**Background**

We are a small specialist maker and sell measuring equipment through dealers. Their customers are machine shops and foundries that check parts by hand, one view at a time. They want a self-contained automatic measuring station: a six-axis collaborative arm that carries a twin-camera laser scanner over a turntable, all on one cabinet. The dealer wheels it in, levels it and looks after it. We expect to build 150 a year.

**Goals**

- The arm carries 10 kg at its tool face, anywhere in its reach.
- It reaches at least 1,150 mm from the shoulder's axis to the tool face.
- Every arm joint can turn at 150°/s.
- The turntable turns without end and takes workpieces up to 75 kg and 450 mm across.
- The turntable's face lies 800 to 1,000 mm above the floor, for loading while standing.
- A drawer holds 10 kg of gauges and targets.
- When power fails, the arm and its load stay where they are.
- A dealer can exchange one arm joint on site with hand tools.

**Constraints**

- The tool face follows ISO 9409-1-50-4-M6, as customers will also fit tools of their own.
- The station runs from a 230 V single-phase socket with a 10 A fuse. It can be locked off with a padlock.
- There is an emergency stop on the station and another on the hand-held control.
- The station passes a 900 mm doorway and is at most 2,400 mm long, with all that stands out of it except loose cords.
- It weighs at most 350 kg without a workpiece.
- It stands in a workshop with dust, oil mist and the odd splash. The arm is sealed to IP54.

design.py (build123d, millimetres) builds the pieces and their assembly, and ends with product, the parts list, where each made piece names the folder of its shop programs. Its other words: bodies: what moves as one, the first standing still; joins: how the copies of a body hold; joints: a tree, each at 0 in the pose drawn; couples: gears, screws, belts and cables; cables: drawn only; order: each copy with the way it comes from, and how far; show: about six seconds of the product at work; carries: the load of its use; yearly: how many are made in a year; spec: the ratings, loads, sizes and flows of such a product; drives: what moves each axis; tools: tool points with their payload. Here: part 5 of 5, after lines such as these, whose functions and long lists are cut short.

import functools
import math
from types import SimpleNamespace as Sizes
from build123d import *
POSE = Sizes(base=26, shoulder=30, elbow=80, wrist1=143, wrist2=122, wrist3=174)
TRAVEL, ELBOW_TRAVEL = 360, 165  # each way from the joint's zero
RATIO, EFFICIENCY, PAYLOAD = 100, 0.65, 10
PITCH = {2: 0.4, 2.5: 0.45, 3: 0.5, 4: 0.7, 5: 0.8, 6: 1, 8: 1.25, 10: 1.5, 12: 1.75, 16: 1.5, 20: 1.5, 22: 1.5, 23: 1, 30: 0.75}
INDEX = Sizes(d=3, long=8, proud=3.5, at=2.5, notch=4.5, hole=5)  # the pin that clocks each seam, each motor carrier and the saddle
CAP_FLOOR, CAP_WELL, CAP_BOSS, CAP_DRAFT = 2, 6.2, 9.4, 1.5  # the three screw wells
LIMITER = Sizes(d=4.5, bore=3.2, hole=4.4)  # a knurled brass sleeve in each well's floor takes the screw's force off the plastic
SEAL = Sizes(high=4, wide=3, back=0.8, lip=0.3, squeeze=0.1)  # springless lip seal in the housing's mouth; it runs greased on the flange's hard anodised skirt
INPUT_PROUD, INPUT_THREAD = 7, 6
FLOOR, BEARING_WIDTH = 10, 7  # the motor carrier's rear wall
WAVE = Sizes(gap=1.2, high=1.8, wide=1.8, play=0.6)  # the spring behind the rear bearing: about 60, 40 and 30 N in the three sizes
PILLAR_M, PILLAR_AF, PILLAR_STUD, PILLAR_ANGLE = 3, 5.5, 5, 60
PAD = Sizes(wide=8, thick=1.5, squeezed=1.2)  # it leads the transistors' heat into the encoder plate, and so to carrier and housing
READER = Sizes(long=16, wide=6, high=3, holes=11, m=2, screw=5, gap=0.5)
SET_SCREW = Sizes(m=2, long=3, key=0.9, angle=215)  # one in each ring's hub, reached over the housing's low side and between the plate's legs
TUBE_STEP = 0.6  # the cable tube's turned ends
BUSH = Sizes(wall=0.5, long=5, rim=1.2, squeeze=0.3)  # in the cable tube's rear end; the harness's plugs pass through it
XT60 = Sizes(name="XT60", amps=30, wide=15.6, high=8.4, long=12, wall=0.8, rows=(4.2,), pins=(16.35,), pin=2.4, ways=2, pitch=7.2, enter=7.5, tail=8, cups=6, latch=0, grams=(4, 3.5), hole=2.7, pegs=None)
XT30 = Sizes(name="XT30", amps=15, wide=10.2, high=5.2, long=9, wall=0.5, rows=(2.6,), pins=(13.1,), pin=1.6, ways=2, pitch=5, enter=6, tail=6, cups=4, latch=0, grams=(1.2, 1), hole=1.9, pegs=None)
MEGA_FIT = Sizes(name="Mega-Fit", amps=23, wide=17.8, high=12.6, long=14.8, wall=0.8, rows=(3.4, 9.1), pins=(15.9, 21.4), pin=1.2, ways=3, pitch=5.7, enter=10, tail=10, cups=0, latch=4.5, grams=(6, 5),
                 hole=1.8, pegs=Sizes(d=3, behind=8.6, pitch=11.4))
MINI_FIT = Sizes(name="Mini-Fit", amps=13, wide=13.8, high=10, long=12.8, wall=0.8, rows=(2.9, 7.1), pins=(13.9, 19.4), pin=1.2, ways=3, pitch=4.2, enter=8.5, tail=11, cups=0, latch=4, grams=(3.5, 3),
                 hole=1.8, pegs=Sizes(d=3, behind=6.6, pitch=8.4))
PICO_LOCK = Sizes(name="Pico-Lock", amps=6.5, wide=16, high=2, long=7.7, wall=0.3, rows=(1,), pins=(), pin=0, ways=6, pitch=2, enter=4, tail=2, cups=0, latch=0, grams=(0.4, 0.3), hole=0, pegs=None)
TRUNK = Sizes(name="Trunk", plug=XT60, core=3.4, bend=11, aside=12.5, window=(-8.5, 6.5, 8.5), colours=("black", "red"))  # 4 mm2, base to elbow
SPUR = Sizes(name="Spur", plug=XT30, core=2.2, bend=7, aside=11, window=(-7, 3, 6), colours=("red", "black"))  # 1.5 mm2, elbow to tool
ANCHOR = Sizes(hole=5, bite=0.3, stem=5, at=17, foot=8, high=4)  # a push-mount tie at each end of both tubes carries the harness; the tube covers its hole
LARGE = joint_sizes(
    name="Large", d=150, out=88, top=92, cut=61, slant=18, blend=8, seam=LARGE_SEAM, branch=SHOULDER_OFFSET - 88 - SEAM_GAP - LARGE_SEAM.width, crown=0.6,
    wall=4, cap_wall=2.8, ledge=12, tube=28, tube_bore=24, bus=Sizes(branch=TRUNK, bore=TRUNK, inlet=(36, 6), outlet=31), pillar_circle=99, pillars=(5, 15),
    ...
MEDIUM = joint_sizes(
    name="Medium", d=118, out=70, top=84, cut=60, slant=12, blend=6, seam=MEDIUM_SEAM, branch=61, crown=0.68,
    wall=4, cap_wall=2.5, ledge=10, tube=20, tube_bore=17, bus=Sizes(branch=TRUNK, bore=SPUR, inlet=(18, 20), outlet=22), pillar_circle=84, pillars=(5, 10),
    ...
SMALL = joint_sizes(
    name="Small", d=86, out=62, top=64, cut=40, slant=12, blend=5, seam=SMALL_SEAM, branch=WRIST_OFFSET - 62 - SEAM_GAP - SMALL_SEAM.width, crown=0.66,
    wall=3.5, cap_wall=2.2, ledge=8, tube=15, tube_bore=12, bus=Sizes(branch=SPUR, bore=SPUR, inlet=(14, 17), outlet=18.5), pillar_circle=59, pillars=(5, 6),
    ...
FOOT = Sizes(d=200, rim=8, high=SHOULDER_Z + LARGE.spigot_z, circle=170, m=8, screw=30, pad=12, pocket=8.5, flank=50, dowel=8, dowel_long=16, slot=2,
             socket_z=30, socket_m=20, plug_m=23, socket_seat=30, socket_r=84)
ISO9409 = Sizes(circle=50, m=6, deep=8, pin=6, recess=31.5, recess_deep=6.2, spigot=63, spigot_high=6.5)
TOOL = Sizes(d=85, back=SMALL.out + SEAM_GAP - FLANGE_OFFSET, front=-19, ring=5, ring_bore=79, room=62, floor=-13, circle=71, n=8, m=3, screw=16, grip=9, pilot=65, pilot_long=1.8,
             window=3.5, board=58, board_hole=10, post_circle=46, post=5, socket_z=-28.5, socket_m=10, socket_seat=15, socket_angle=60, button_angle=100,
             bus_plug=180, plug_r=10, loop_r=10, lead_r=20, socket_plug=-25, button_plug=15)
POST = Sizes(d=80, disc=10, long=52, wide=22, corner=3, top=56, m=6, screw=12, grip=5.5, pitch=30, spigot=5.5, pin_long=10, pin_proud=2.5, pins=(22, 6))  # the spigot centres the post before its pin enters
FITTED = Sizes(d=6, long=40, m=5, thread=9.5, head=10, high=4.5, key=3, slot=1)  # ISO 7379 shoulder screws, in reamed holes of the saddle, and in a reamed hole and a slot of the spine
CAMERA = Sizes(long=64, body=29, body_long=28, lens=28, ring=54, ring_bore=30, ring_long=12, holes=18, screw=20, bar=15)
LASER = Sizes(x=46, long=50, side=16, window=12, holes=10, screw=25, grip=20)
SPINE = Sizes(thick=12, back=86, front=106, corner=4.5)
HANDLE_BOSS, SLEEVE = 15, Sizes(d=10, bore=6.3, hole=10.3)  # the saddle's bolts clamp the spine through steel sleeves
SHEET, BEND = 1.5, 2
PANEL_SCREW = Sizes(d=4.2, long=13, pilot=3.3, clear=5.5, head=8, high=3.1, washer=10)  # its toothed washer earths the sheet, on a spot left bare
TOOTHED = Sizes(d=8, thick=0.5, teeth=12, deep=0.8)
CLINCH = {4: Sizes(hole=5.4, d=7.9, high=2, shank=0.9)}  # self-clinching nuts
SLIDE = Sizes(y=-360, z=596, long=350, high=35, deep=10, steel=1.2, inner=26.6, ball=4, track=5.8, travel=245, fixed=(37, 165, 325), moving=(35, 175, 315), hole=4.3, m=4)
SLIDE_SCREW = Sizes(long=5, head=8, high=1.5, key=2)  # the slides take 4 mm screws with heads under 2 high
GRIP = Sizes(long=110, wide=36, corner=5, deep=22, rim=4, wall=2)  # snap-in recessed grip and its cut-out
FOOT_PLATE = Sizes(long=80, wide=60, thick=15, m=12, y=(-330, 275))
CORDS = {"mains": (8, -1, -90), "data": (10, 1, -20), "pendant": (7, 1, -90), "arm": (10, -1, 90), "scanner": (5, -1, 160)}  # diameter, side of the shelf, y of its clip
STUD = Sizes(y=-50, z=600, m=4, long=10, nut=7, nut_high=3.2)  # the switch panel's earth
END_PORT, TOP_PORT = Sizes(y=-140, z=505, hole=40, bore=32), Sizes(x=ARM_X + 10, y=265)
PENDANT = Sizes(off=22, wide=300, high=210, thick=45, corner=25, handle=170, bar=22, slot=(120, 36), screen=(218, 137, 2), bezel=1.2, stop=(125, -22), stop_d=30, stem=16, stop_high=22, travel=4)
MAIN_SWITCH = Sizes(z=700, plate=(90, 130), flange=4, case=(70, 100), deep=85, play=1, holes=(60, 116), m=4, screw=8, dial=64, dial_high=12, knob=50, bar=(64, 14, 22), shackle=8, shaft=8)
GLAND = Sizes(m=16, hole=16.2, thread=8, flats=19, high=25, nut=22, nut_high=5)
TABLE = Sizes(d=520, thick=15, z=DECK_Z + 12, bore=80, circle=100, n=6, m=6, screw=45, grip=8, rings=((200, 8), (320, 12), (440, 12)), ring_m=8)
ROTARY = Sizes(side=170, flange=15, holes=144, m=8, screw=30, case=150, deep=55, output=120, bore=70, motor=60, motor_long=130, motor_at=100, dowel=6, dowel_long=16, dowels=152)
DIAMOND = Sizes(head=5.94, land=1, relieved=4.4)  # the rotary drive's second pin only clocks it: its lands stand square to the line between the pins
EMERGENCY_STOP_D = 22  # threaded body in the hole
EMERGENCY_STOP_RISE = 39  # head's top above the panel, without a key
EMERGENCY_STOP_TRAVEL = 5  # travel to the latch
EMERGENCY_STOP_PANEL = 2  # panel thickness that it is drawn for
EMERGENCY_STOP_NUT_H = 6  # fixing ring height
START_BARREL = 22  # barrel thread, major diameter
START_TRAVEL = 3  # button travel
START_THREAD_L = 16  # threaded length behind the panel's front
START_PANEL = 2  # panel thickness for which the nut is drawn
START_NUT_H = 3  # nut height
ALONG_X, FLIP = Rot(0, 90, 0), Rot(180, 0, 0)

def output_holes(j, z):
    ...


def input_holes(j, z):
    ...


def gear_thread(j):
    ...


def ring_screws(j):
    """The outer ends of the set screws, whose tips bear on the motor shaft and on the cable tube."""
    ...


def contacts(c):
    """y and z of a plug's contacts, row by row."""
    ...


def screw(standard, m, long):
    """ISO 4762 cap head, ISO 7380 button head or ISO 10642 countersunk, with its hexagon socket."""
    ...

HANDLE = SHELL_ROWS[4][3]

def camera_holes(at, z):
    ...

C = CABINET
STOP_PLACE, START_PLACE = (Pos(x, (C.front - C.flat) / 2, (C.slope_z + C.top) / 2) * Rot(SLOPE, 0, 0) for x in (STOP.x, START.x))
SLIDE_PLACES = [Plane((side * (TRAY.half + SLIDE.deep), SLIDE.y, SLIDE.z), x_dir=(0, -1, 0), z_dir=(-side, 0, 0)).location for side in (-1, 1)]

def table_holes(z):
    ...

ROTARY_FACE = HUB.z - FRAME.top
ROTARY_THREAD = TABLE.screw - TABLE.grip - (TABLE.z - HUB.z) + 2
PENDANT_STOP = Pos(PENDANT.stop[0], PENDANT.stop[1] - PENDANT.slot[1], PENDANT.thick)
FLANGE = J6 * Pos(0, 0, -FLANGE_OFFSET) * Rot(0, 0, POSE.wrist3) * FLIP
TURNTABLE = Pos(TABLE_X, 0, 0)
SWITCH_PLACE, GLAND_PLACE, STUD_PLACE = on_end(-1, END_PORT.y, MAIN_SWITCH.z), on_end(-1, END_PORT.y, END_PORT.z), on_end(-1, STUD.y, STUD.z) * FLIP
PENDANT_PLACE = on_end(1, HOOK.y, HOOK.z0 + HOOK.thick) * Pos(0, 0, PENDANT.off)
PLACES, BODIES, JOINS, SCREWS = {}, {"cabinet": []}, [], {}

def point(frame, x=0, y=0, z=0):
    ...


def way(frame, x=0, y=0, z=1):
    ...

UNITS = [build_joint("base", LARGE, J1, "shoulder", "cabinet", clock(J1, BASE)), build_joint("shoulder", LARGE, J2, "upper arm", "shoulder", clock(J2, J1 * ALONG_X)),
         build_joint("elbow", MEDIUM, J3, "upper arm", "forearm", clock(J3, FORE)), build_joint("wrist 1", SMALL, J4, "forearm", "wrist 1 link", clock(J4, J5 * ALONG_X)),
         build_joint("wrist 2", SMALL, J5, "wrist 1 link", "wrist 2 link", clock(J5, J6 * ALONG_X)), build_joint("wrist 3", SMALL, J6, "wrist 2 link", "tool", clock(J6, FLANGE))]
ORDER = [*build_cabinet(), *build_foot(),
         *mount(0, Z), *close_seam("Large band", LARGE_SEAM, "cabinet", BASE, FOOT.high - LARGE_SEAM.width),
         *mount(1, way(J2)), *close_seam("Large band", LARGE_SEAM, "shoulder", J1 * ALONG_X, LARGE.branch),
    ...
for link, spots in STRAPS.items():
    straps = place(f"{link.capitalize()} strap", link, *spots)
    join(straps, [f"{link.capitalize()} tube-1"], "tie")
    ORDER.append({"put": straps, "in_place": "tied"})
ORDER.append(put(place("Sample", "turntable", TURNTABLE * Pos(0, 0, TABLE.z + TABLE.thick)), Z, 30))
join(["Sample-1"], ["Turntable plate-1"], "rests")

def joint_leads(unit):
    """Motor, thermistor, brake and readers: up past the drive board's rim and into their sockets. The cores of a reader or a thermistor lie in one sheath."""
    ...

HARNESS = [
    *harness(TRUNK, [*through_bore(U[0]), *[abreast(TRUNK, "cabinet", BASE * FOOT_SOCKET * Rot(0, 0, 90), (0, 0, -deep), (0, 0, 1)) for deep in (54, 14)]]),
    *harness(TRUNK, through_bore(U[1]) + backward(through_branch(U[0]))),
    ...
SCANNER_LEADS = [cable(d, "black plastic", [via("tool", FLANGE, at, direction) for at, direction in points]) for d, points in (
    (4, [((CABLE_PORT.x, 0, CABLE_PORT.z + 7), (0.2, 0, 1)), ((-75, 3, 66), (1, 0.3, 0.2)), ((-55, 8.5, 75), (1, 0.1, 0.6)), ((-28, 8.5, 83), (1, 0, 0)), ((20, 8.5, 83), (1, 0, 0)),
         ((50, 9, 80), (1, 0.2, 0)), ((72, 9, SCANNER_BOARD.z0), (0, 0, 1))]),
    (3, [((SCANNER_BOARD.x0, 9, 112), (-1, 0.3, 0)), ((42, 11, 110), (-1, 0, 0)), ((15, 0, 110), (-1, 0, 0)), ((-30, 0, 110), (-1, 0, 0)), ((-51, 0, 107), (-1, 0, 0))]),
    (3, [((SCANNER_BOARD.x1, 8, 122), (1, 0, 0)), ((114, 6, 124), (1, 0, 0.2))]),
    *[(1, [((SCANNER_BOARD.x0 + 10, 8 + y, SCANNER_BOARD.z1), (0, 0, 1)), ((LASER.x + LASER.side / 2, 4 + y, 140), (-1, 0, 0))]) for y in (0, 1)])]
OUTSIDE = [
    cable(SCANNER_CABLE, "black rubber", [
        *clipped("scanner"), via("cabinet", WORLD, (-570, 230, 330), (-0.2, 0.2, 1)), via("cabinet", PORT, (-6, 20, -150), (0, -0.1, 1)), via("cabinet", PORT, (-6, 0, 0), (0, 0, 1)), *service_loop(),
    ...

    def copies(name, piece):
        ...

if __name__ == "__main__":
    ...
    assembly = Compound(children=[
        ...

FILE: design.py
        *copies("Cap screw M5x12", screw("ISO4762", 5, 12)),  # Cap screw M5x12
        *copies("Cap screw M5x30", screw("ISO4762", 5, 30)),  # Cap screw M5x30
        *copies("Cap screw M6x12", screw("ISO4762", 6, 12)),  # Cap screw M6x12
        *copies("Cap screw M6x16", screw("ISO4762", 6, 16)),  # Cap screw M6x16
        *copies("Cap screw M6x45", screw("ISO4762", 6, 45)),  # Cap screw M6x45
        *copies("Cap screw M8x20", screw("ISO4762", 8, 20)),  # Cap screw M8x20
        *copies("Cap screw M8x30", screw("ISO4762", 8, 30)),  # Cap screw M8x30
        *copies("Countersunk screw M3x10", screw("ISO10642", 3, 10)),  # Countersunk screw M3x10
        *copies("Countersunk screw M4x8", screw("ISO10642", 4, 8)),  # Countersunk screw M4x8
        *copies("Countersunk screw M4x10", screw("ISO10642", 4, 10)),  # Countersunk screw M4x10
        *copies("Countersunk screw M5x16", screw("ISO10642", 5, 16)),  # Countersunk screw M5x16
    ])


def made(name, material, finish, folder=None, **more):
    return {name: {"folder": (folder or name).lower().replace(" ", "_"), "material": material, "finish": finish, **more}}


def bought(name, what, material, finish, grams, threads=(), **more):
    return {name: {"bought": what, "material": material, "finish": finish, "grams": grams, **({"threads": list(threads)} if threads else {}), **more}}


def threads(places, m, deep, male=False):
    return [{"male": male, "d": m, "pitch": PITCH[m], "from": point(at), "to": point(at, z=-deep)} for at in places]


GREY, BLUE, LIGHT, DARK, BLACK = "#8f909c paint", "#1558a8 plastic", "#d3d5d6 paint", "#3c4048 paint", "#1c1d22 paint"
ALUMINIUM, CASTING, STEEL, SHEET_STEEL, HOOK_STEEL = "aluminium 6061-T6", "aluminium A356", "mild steel S235", "steel DC01", "structural steel S355"


def joint_pieces(j):
    n, g, m, b = j.name, j.gear, j.motor, j.brake
    gear = f"strain wave reducer, hollow unit {g.size}{', high torque' * (j is not SMALL)}, {RATIO} to 1, crossed roller output, {g.average} N m average, peak {g.peak} N m, bore {g.bore}, flange {g.flange}, input {g.in_n} x M{g.in_m} on {g.in_circle}"
    motor = f"frameless torque motor {m.d} x {m.stack}, bore {m.bore}, {m.torque} N m, wound for {m.rpm} rpm at 48 V {m.amps} A, {len(j.plug.rows) * j.plug.ways // 3} leads a phase, thermistor"
    brake = f"spring-applied brake, hollow, {b.torque} N m, 24 V {b.watts} W, {b.d} x {b.long}"
    bearing = f"BEARING {j.bearing.name}" if j is not LARGE else f"ball bearing {j.bearing.name}-2RS, {j.bearing.bore} x {j.bearing.d} x {BEARING_WIDTH}"
    steady = f"thin ball bearing {j.steady.name}-ZZ, {j.steady.bore} x {j.steady.d} x {j.steady.wide}"
    hubs = [threads([at], SET_SCREW.m, SET_SCREW.long) for at in ring_screws(j)]
    return {**made(f"{n} housing", CASTING, GREY), **made(f"{n} cap", "PC-ABS", BLUE), **made(f"{n} cap gasket", "foam", "black rubber"),
            **made(f"{n} band", "rubber NBR", "#1a5596 rubber"), **made(f"{n} collar band", "rubber NBR", "#8f909c rubber", f"{n} band"),
            **made(f"{n} output flange", ALUMINIUM, "grey anodised aluminium"), **made(f"{n} cable tube", ALUMINIUM, "aluminium"), **made(f"{n} motor carrier", ALUMINIUM, "aluminium"),
            **made(f"{n} motor shaft", "steel C45", "blackened steel"), **made(f"{n} encoder plate", ALUMINIUM, "aluminium"), **made(f"{n} drive board", "FR4", "green"),
            **made(f"{n} cord grip", "rubber NBR", "black rubber"),
            **bought(f"{n} reducer case", gear, "alloy steel", "grey steel", g.grams[0]),
            **bought(f"{n} reducer output", gear, "bearing steel", "bright steel", g.grams[1], threads(output_holes(j, j.output_z), g.m, gear_thread(j))),
            **bought(f"{n} reducer input", gear, "alloy steel", "bright steel", g.grams[2], threads(input_holes(j, j.input_z), g.in_m, INPUT_THREAD)),
            **bought(f"{n} stator", motor, "laminated silicon steel", "steel", m.grams[0]), **bought(f"{n} windings", motor, "copper, potted", "copper", m.grams[1]),
            **bought(f"{n} rotor", motor, "steel ring with neodymium magnets", "nickel", m.grams[2]),
            **bought(f"{n} bearing inner", bearing, "bearing steel", "bright steel", j.bearing.grams * 0.4), **bought(f"{n} bearing outer", bearing, "bearing steel", "bright steel", j.bearing.grams * 0.6),
            **bought(f"{n} wave spring", f"wave spring washer for a {j.bearing.d} bearing, {j.wave} thick, {WAVE.high} high", "spring steel", "blackened steel", 0.5, flexible=True),
            **bought(f"{n} brake", brake, STEEL, "zinc steel", b.grams[0]), **bought(f"{n} brake disc", brake, "aluminium disc with linings", "black linings", b.grams[1]),
            **bought(f"{n} motor ring", f"magnetic encoder ring with set screw hub, absolute 17 bit, bore {j.shaft.flats}", "stainless steel", "blackened steel", round(j.tracks[0] ** 2 / 20), hubs[0]),
            **bought(f"{n} output ring", f"magnetic encoder ring with set screw hub and bearing seat, absolute 19 bit, bore {j.tube - TUBE_STEP}", "stainless steel", "blackened steel",
                     round(j.tracks[1] ** 2 / 11), hubs[1]),
            **bought(f"{n} encoder bearing inner", steady, "bearing steel", "bright steel", j.steady.grams * 0.4), **bought(f"{n} encoder bearing outer", steady, "bearing steel", "bright steel", j.steady.grams * 0.6),
            **bought(f"{n} thermal pad", f"self-adhesive insulating thermal pad {6 * j.bridge.pitch:g} x {PAD.wide} x {PAD.thick}, 6 W/m K", "silicone", "#9aa4b8 rubber", 1),
            **bought(f"{n} cable bush", f"slit rubber cable bush {j.tube_bore} x {j.tube_bore - 2 * BUSH.wall:g}", "rubber NBR", "black rubber", 1),
            **bought(f"{n} seam seal", f"springless rotary lip seal {j.skirt} x {j.seal_seat} x {SEAL.wide}, low friction", "rubber NBR", "black rubber", round(j.skirt / 20))}


def pillar_piece(long):
    return bought(f"Pillar {long}", f"male-female hexagon standoff M3 x {long} + {PILLAR_STUD}, 5.5 across flats, steel", "steel, zinc plated", "zinc steel", round(0.2 * long, 1),
                  threads([Pos()], PILLAR_M, PILLAR_STUD, True) + threads([Pos(0, 0, long)], PILLAR_M, min(PILLAR_STUD, long - 1)))


def patch_screw(m, long, grams):
    return bought(f"Button screw M{m}x{long}", f"button head screw M{m} x {long}, ISO 7380, with nylon locking patch", "steel, zinc plated", "zinc steel", grams, threads([Pos()], m, long, True))


def fine(m, pitch, deep, male, z=0):
    return [{**threads([Pos(0, 0, z)], m, deep, male)[0], "pitch": pitch}]


def filter_thread(male):
    """The LED ring screws on the lens."""
    return threads([Pos(0, 0, -2)], CAMERA.ring_bore, CAMERA.ring_long - 2, male)


CAMERA_UNIT, ROTARY_UNIT = "camera with lens, filter and blue LED ring, 5 V 3 W", "hollow rotary table 170 with 48 V 200 W servo motor and brake, 50 to 1"
STOP_UNIT, LUG_UNIT = "emergency stop button 22 mm, 40 mm head, twist release, 2 NC", "crimp ring terminal M4, blue, 1.5-2.5 mm2"
SLIDE_UNIT, START_UNIT = f"partial-extension ball slide {SLIDE.high} x {SLIDE.long}, opens {SLIDE.travel}, 20 kg", "panel push button 22 mm, momentary, flush, 5 A"
SWITCH_UNIT, GLAND_UNIT = "enclosed main switch with 10 A circuit breaker, 2-pole, 230 V, flush mounted, for a padlock", "cable gland M16 x 1.5 with strain relief, cable 4.5 to 10 mm, nylon"
PENDANT_UNIT = "teach pendant with 10 inch screen, enabling switch and emergency stop 2 NC, 24 V 10 W"
PIECES = {
    **joint_pieces(LARGE), **joint_pieces(MEDIUM), **joint_pieces(SMALL),
    **made("Foot", ALUMINIUM, "#6c6e76 paint"), **made("Shoulder collar", ALUMINIUM, GREY), **made("Elbow collar", ALUMINIUM, GREY), **made("Wrist collar", ALUMINIUM, GREY),
    **made("Upper arm tube", ALUMINIUM, GREY), **made("Forearm tube", ALUMINIUM, GREY), **made("Elbow", CASTING, GREY),
    **made("Tool body", ALUMINIUM, "chrome"), **made("Tool flange", ALUMINIUM, "#26272c paint"), **made("Light ring", "PC", "#b8ffd8 plastic"), **made("Tool board", "FR4", "green"),
    **made("Bracket post", ALUMINIUM, BLACK), **made("Bracket saddle", ALUMINIUM, BLACK), **made("Optical spine", ALUMINIUM, BLACK),
    **made("Near shell", "PA12", "#33343f paint"), **made("Far shell", "PA12", "#33343f paint"),
    **{k: v for name in ("Long rail", "Frame post", "Short post", "Floor rail", "Cross rail", "Tie rail", "Slide bearer", "Foot plate", "Shelf", "Deck") for k, v in made(name, STEEL, DARK).items()},
    **{k: v for name in ("Top cover", "Top end", "Front panel", "Back panel", "Panel ledge", "End panel", "Switch panel") for k, v in made(name, SHEET_STEEL, LIGHT).items()}, **made("Pendant hook", HOOK_STEEL, LIGHT),
    **{k: v for name in ("Front band", "Pull", "Pull end", "Drawer tray", "End trim") for k, v in made(name, SHEET_STEEL, DARK).items()},
    **made("Turntable hub", ALUMINIUM, BLACK), **made("Turntable plate", ALUMINIUM, BLACK),
    **bought("Encoder reader", "absolute magnetic encoder reader with non-volatile turn counter, BiSS-C, 5 V 0.1 A", "FR4", "green", 1.5, threads([Pos(0, side * READER.holes / 2) for side in (-1, 1)], READER.m, READER.high)),
    **{k: v for long in sorted({*LARGE.pillars, *MEDIUM.pillars, *SMALL.pillars, TOOL.post}) for k, v in pillar_piece(long).items()},
    **bought("Base socket", "circular connector M23, panel, power and bus, 60 V 30 A", "brass, nickel plated", "nickel", 55, threads([Pos()], FOOT.socket_m, 14, True) + threads([Pos(0, 0, 24)], FOOT.plug_m, 14, True)),
    **bought("Base plug", "circular cable plug M23 with coupling nut, 60 V 30 A", "zinc, nickel plated", "nickel", 80, threads([Pos(0, 0, 24)], FOOT.plug_m, 10)),
    **bought("Tool socket", "circular connector M8 A, 4 pins, panel, 30 V 1.5 A", "brass, nickel plated", "nickel", 7, fine(TOOL.socket_m, 0.75, 9, True)),
    **bought("Teach button", "sealed push button M10, 24 V 0.1 A", "stainless steel", "bright steel", 6, fine(TOOL.socket_m, 0.75, 9, True)),
    "Foot dowel": {"bought": f"ISO2338 {FOOT.dowel}x{FOOT.dowel_long}"}, "Tool pin": {"bought": f"ISO2338 {ISO9409.pin}x{POST.pin_long}"},
    "Drive dowel": {"bought": f"ISO2338 {ROTARY.dowel}x{ROTARY.dowel_long}"}, "Index pin": {"bought": f"ISO2338 {INDEX.d}x{INDEX.long}"}, "Set screw": {"bought": f"ISO4026 M{SET_SCREW.m}x{SET_SCREW.long}"},
    **bought("Diamond pin", f"diamond locating pin, hardened, shank {ROTARY.dowel} m6, head {DIAMOND.head}, lands {DIAMOND.land}, {ROTARY.dowel_long} long", "tool steel", "bright steel", 2.7),
    **bought("Shoulder screw", f"shoulder screw {FITTED.d} x {FITTED.long}, M{FITTED.m}, ISO 7379, 12.9", "alloy steel", "blackened steel", 13, threads([Pos(0, 0, -FITTED.long)], FITTED.m, FITTED.thread, True)),
    **{k: v for bus in (TRUNK, SPUR) for k, v in bought(f"{bus.name} tie", "cable tie 2.5 x 100, nylon, 80 N", "pa66", "natural white nylon", 0.3, flexible=True).items()},
    **made("Trunk guide", "PA12", "natural white nylon"), **made("Spur guide", "PA12", "natural white nylon"),
    **{k: v for bus in (TRUNK, SPUR) for k, v in bought(f"{bus.name} anchor", f"fir-tree push-mount cable tie 2.5 x 100 for a {ANCHOR.hole} mm hole, nylon, 80 N", "pa66", "natural white nylon", 0.6, flexible=True).items()},
    **{k: v for c in (XT60, XT30, MEGA_FIT, MINI_FIT, PICO_LOCK) for part, grams in zip(("socket", "plug"), c.grams)
       for k, v in bought(f"{c.name} {part}", f"{c.name} connector pair, keyed, right-angle on the board, {len(contacts(c))} contacts of {c.amps} A", "tinned brass in nylon",
                          "yellow plastic" if c.cups else "black plastic", grams).items()},
    **bought("Cap limiter", f"knurled compression limiter for M{PILLAR_M}, {LIMITER.d} x {LIMITER.bore} x {CAP_FLOOR}", "brass", "brass", 0.13), "Switch washer": {"bought": f"ISO7089 M{MAIN_SWITCH.m}"},
    **bought("Camera", CAMERA_UNIT, "aluminium and glass", "black plastic", 95, threads(camera_holes(Pos(), -CAMERA.long), 3, 6.5) + filter_thread(True)),
    **bought("Camera light", CAMERA_UNIT, "PC", "#2a30ff plastic", 20, filter_thread(False)),
    **bought("Laser group", "blue laser cross projector, class 2, 5 V 2 W", "aluminium and glass", "#3038c8 paint", 35, threads([Pos(side * LASER.holes / 2, 0) * FLIP for side in (-1, 1)], 3, 6.5)),
    **bought("Scanner board", "scanner interface module, USB 3.0, 24 V 12 W", "FR4", "green", 15), **bought("Cable boot", "strain relief boot 9 x 5, moulded on the scanner's cable", "rubber NBR", "black rubber", 2),
    **bought("Spacer sleeve", f"steel spacer sleeve M{FITTED.d} x {HANDLE - SPINE.thick / 2:g}, plain, bore {SLEEVE.bore}, outside {SLEEVE.d}", "steel, zinc plated", "zinc steel", 4.4),
    **bought("Upper arm strap", "cable strap with eye for a 108 tube", "PA6", "#9c9da6 plastic", 4), **bought("Forearm strap", "cable strap with eye for an 80 tube", "PA6", "#9c9da6 plastic", 3),
    **bought("Rotary drive case", ROTARY_UNIT, "aluminium and steel", "#2c2e33 paint", 4800),
    **bought("Rotary drive output", ROTARY_UNIT, "bearing steel", "bright steel", 1900, threads(table_holes(ROTARY_FACE), TABLE.m, ROTARY_THREAD)),
    **bought("Controller", "closed, earthed robot controller with fan, safety relay, braking shunt and turntable drive; 230 V inlet; 48 V 25 A and 24 V 5 A out, both current limited",
             "sheet steel", "#62666c paint", 16000),
    **{k: v for d in sorted({d for d, *_ in CORDS.values()}) for k, v in bought(f"Cord clip {d}", f"P-clip cord clamp for a {d} mm cable, M4", "PA6", "black plastic", 1).items()},
    **bought("Earth lug", LUG_UNIT, "copper, tinned", "tin", 0.74), **bought("Earth lug sleeve", LUG_UNIT, "pvc", "blue plastic", 0.09), "Earth washer": {"bought": "DIN137 M4"},
    **bought("Levelling castor", "levelling castor 60, stem M12, 250 kg", "aluminium and nylon", "#d8d4c8 paint", 850, threads([Pos(0, 0, C.bottom - 1)], FOOT_PLATE.m, FOOT_PLATE.thick - 1, True)),
    **bought("Toothed washer", "toothed lock washer M4, DIN 6797 A", "spring steel, zinc plated", "zinc steel", 0.1),
    "Earth stud": {"bought": f"STUD M{STUD.m}x{STUD.long}"}, "Earth nut": {"bought": f"ISO4032 M{STUD.m}"}, **{f"Clinch nut M{m}": {"bought": f"CLINCH M{m}"} for m in CLINCH},
    **bought("Panel screw", f"pan head tapping screw {PANEL_SCREW.d} x {PANEL_SCREW.long} with captive toothed washer", "steel, zinc plated", "zinc steel", 2.2,
             [{"male": True, "d": PANEL_SCREW.d, "pitch": -1.4, "from": [0, 0, 0], "to": [0, 0, TOOTHED.thick - PANEL_SCREW.long]}]),
    **bought("Grommet", f"snap bush for a {END_PORT.hole} mm hole, bore {END_PORT.bore}, {SHEET} mm panel", "PA6", "black plastic", 3),
    **bought("Panel grip", f"snap-in recessed grip {GRIP.long} x {GRIP.wide}, {SHEET} mm panel", "ABS", "black plastic", 22),
    **bought("Cabinet rail", SLIDE_UNIT, "zinc steel", "zinc steel", 150), **bought("Drawer rail", SLIDE_UNIT, "zinc steel", "zinc steel", 113),
    **bought("Slide screw", f"extra low head socket screw M{SLIDE.m} x {SLIDE_SCREW.long}, head {SLIDE_SCREW.head} x {SLIDE_SCREW.high}, with nylon locking patch", "steel, zinc plated", "zinc steel", 1,
             threads([Pos()], SLIDE.m, SLIDE_SCREW.long, True)),
    **bought("Main switch", SWITCH_UNIT, "PC", "yellow plastic", 480), **bought("Main switch handle", SWITCH_UNIT, "PA6", "red plastic", 25),
    **bought("Cord gland", GLAND_UNIT, "pa6", "grey plastic", 7, threads([Pos()], GLAND.m, GLAND.thread, True)),
    **bought("Gland nut", GLAND_UNIT, "pa6", "grey plastic", 1.3, threads([FLIP], GLAND.m, GLAND.nut_high)),
    **bought("Start body", START_UNIT, "stainless steel 304", "stainless steel", 28.8, fine(START_BARREL, 1, START_THREAD_L, True)), **bought("Start button", START_UNIT, "stainless steel 304", "stainless steel", 4.8),
    **bought("Start nut", START_UNIT, "nickel brass", "nickel", 5, fine(START_BARREL, 1, START_NUT_H, False, -START_PANEL)),
    **bought("Pendant", PENDANT_UNIT, "PC-ABS", "#3a4250 plastic", 1300), **bought("Pendant screen", PENDANT_UNIT, "LCD touch module", "#14161c paint", 150), **bought("Pendant stop", PENDANT_UNIT, "pa6", "red plastic", 10),
    **bought("Stop body", STOP_UNIT, "pa6", "black plastic", 14, threads([Pos(0, 0, -0.5)], EMERGENCY_STOP_D, 12.5, True)), **bought("Stop head", STOP_UNIT, "pa6", "red plastic", 14),
    **bought("Stop nut", STOP_UNIT, "pa6", "grey plastic", 4, threads([Pos(0, 0, -EMERGENCY_STOP_PANEL)], EMERGENCY_STOP_D, EMERGENCY_STOP_NUT_H)), **bought("Stop contacts", STOP_UNIT, "pa6", "grey plastic", 28),
    **bought("Sample", "sample workpiece on its block", "aluminium", "#b9b6cc paint", 1300, prop=True),
    **{name: {"bought": size} for name, size in SCREWS.items()}, **patch_screw(PILLAR_M, 6, 0.5), **patch_screw(MAIN_SWITCH.m, MAIN_SWITCH.screw, 1.2)}

ZEROS = (POSE.base, -POSE.shoulder, -POSE.elbow, POSE.wrist1, POSE.wrist2, POSE.wrist3)
# The ranges are the arm's own. The controller keeps it off the cabinet and itself; the scanner's cable allows the base its whole travel, and while it is strapped on each wrist is held within 100 degrees of this pose.
# Each joint's zero is stored in its drive board when the arm is calibrated.
JOINTS, COUPLES, DRIVES = [], [], []
for k, unit in enumerate(UNITS):
    on, moves = (unit.output, unit.case) if k < 2 else (unit.case, unit.output)  # J1 and J2 carry their own housings round
    reach, hinge = ELBOW_TRAVEL if unit.axis == "elbow" else TRAVEL, {"type": "hinge", "at": point(unit.frame), "axis": way(unit.frame)}
    JOINTS += [{"name": unit.axis, "on": on, "moves": moves, **hinge, "range": [-reach - ZEROS[k], reach - ZEROS[k]]}, {"name": unit.axis + " rotor", "on": unit.case, "moves": unit.axis + " rotor", **hinge}]
    COUPLES.append({"follows": unit.axis + " rotor", "drive": unit.axis, "ratio": RATIO if k < 2 else -RATIO, "between": [unit.gear[2], unit.gear[1]], "unit": True})
    DRIVES.append({"joint": unit.axis, "by": unit.motor, "rated": unit.j.rated, "peak": unit.j.gear.peak, "speed": unit.j.gear.speed, "brake": True})

product = {
    "name": "Collaborative arm with 3D scanner and turntable",
    "yearly": 150,
    "pieces": PIECES,

    "bodies": BODIES,
    "joins": JOINS,
    "joints": JOINTS + [{"name": "turntable", "type": "hinge", "on": "cabinet", "moves": "turntable", "at": point(TURNTABLE, z=TABLE.z), "axis": [0, 0, 1]},
                        {"name": "stop button", "type": "slide", "on": "cabinet", "moves": "stop head", "at": point(STOP_PLACE, z=EMERGENCY_STOP_RISE), "axis": way(STOP_PLACE, z=-1),
                         "range": [0, EMERGENCY_STOP_TRAVEL]},
                        {"name": "pendant stop", "type": "slide", "on": "cabinet", "moves": "pendant stop", "at": point(PENDANT_PLACE * PENDANT_STOP), "axis": [-1, 0, 0], "range": [0, PENDANT.travel]},
                        {"name": "start button", "type": "slide", "on": "cabinet", "moves": "start button", "at": point(START_PLACE), "axis": way(START_PLACE, z=-1), "range": [0, START_TRAVEL]},
                        {"name": "main switch", "type": "hinge", "on": "cabinet", "moves": "switch handle", "at": point(SWITCH_PLACE), "axis": way(SWITCH_PLACE), "range": [0, 90]},
                        {"name": "drawer", "type": "slide", "on": "cabinet", "moves": "drawer", "at": point(SLIDE_PLACES[0], z=SLIDE.deep / 2), "axis": [0, -1, 0], "range": [0, SLIDE.travel]}],
    "couples": COUPLES,
    "drives": DRIVES + [{"joint": "turntable", "by": ["Rotary drive case-1", "Rotary drive output-1"], "rated": 25, "peak": 60, "speed": 50, "brake": True}],
    "tools": [{"on": "Tool flange-1", "at": point(FLANGE), "payload_kg": PAYLOAD}],
    "carries": [{"on": ["Turntable plate-1"], "newtons": 750}, {"on": ["Drawer tray-1"], "newtons": 100}],
    # Rails. 230 V comes by the gland in the left end to the main switch with its 10 A breaker, and on to the controller, which gives 48 V 25 A for the drives and 24 V 5 A for scanner and pendant.
    # One green lead earths the switch panel at its stud, the other the welded frame; the other sheets are earthed by their screws' toothed washers, deck and arm by screws in bare threads.
    # 48 V and the CAN bus go by the base plug and seven harness sections from drive board to drive board, and on to the tool board, which ends the bus.
    # To the elbow the cores are 4 mm2 on XT60 plugs (30 A); beyond its board's 15 A fuse they are 1.5 mm2 on XT30 plugs (15 A). The controller keeps the sum of the drives' power under 25 A.
    # Each section is held at both ends of its twist, by the tie on the board's guide and by the cord grip in the cable tube; in the arm's tubes it hangs in two anchors. No plug carries a pull.
    # Each drive board feeds its motor by the red wires, one to a contact: 24 A (37 at peak torque) on two Mega-Fit contacts a phase, 18.5 A (24) on two Mini-Fit, or 5.5 A (9) on two Pico-Lock.
    # These phase currents are r.m.s., and flow between bridge and motor only. The board also has the 24 V brake (two black wires, pulsed from 48 V), two 5 V encoder readers (white) and the thermistor (yellow).
    # The tool board, behind a 1 A fuse, makes 24 V 0.5 A for the light ring, the teach button and the M8 socket.
    # The scanner has its own cable outside the arm: 24 V 0.5 A and USB. The turntable's servo, brake and encoder share the orange cable. Two cords leave the right end: to the computer and to the pendant.
    # The stop button (yellow cable) and the pendant's, two contacts each, drop the controller's safety relay: 48 V and lasers go off, and all brakes close. The start button (grey cable) resets it.
    "cables": HARNESS + [lead for unit in UNITS for lead in joint_leads(unit)] + OUTSIDE + SCANNER_LEADS,
    "order": ORDER,
    "show": [
        {"light": True, "seconds": 0.3},
        {"move": {"base": -14, "shoulder": 4, "elbow": -4, "wrist 1": -10, "wrist 2": -26, "wrist 3": -50, "turntable": 50}, "seconds": 1.2},
        {"move": {"base": -34, "shoulder": -7, "elbow": 6, "wrist 1": -9, "wrist 2": -71, "wrist 3": -70, "turntable": 110}, "seconds": 1.4},
        {"move": {"base": -17, "shoulder": 0, "elbow": -35, "wrist 1": -80, "wrist 2": -33, "wrist 3": -70, "turntable": 180}, "seconds": 1.5},
        {"move": {"base": -20, "shoulder": 24, "elbow": -30, "wrist 1": -25, "wrist 2": -20, "wrist 3": 20, "turntable": 230}, "seconds": 1.2},
        {"move": {"base": 0, "shoulder": 0, "elbow": 0, "wrist 1": 0, "wrist 2": 0, "wrist 3": 0, "turntable": 280}, "seconds": 1.2}],
    "spec": {"grams": 285000, "mates": [["Tool flange-1", "PCD 50"], ["Foot-1", "PCD 170"]], "volts": 230, "watts": 900},
}
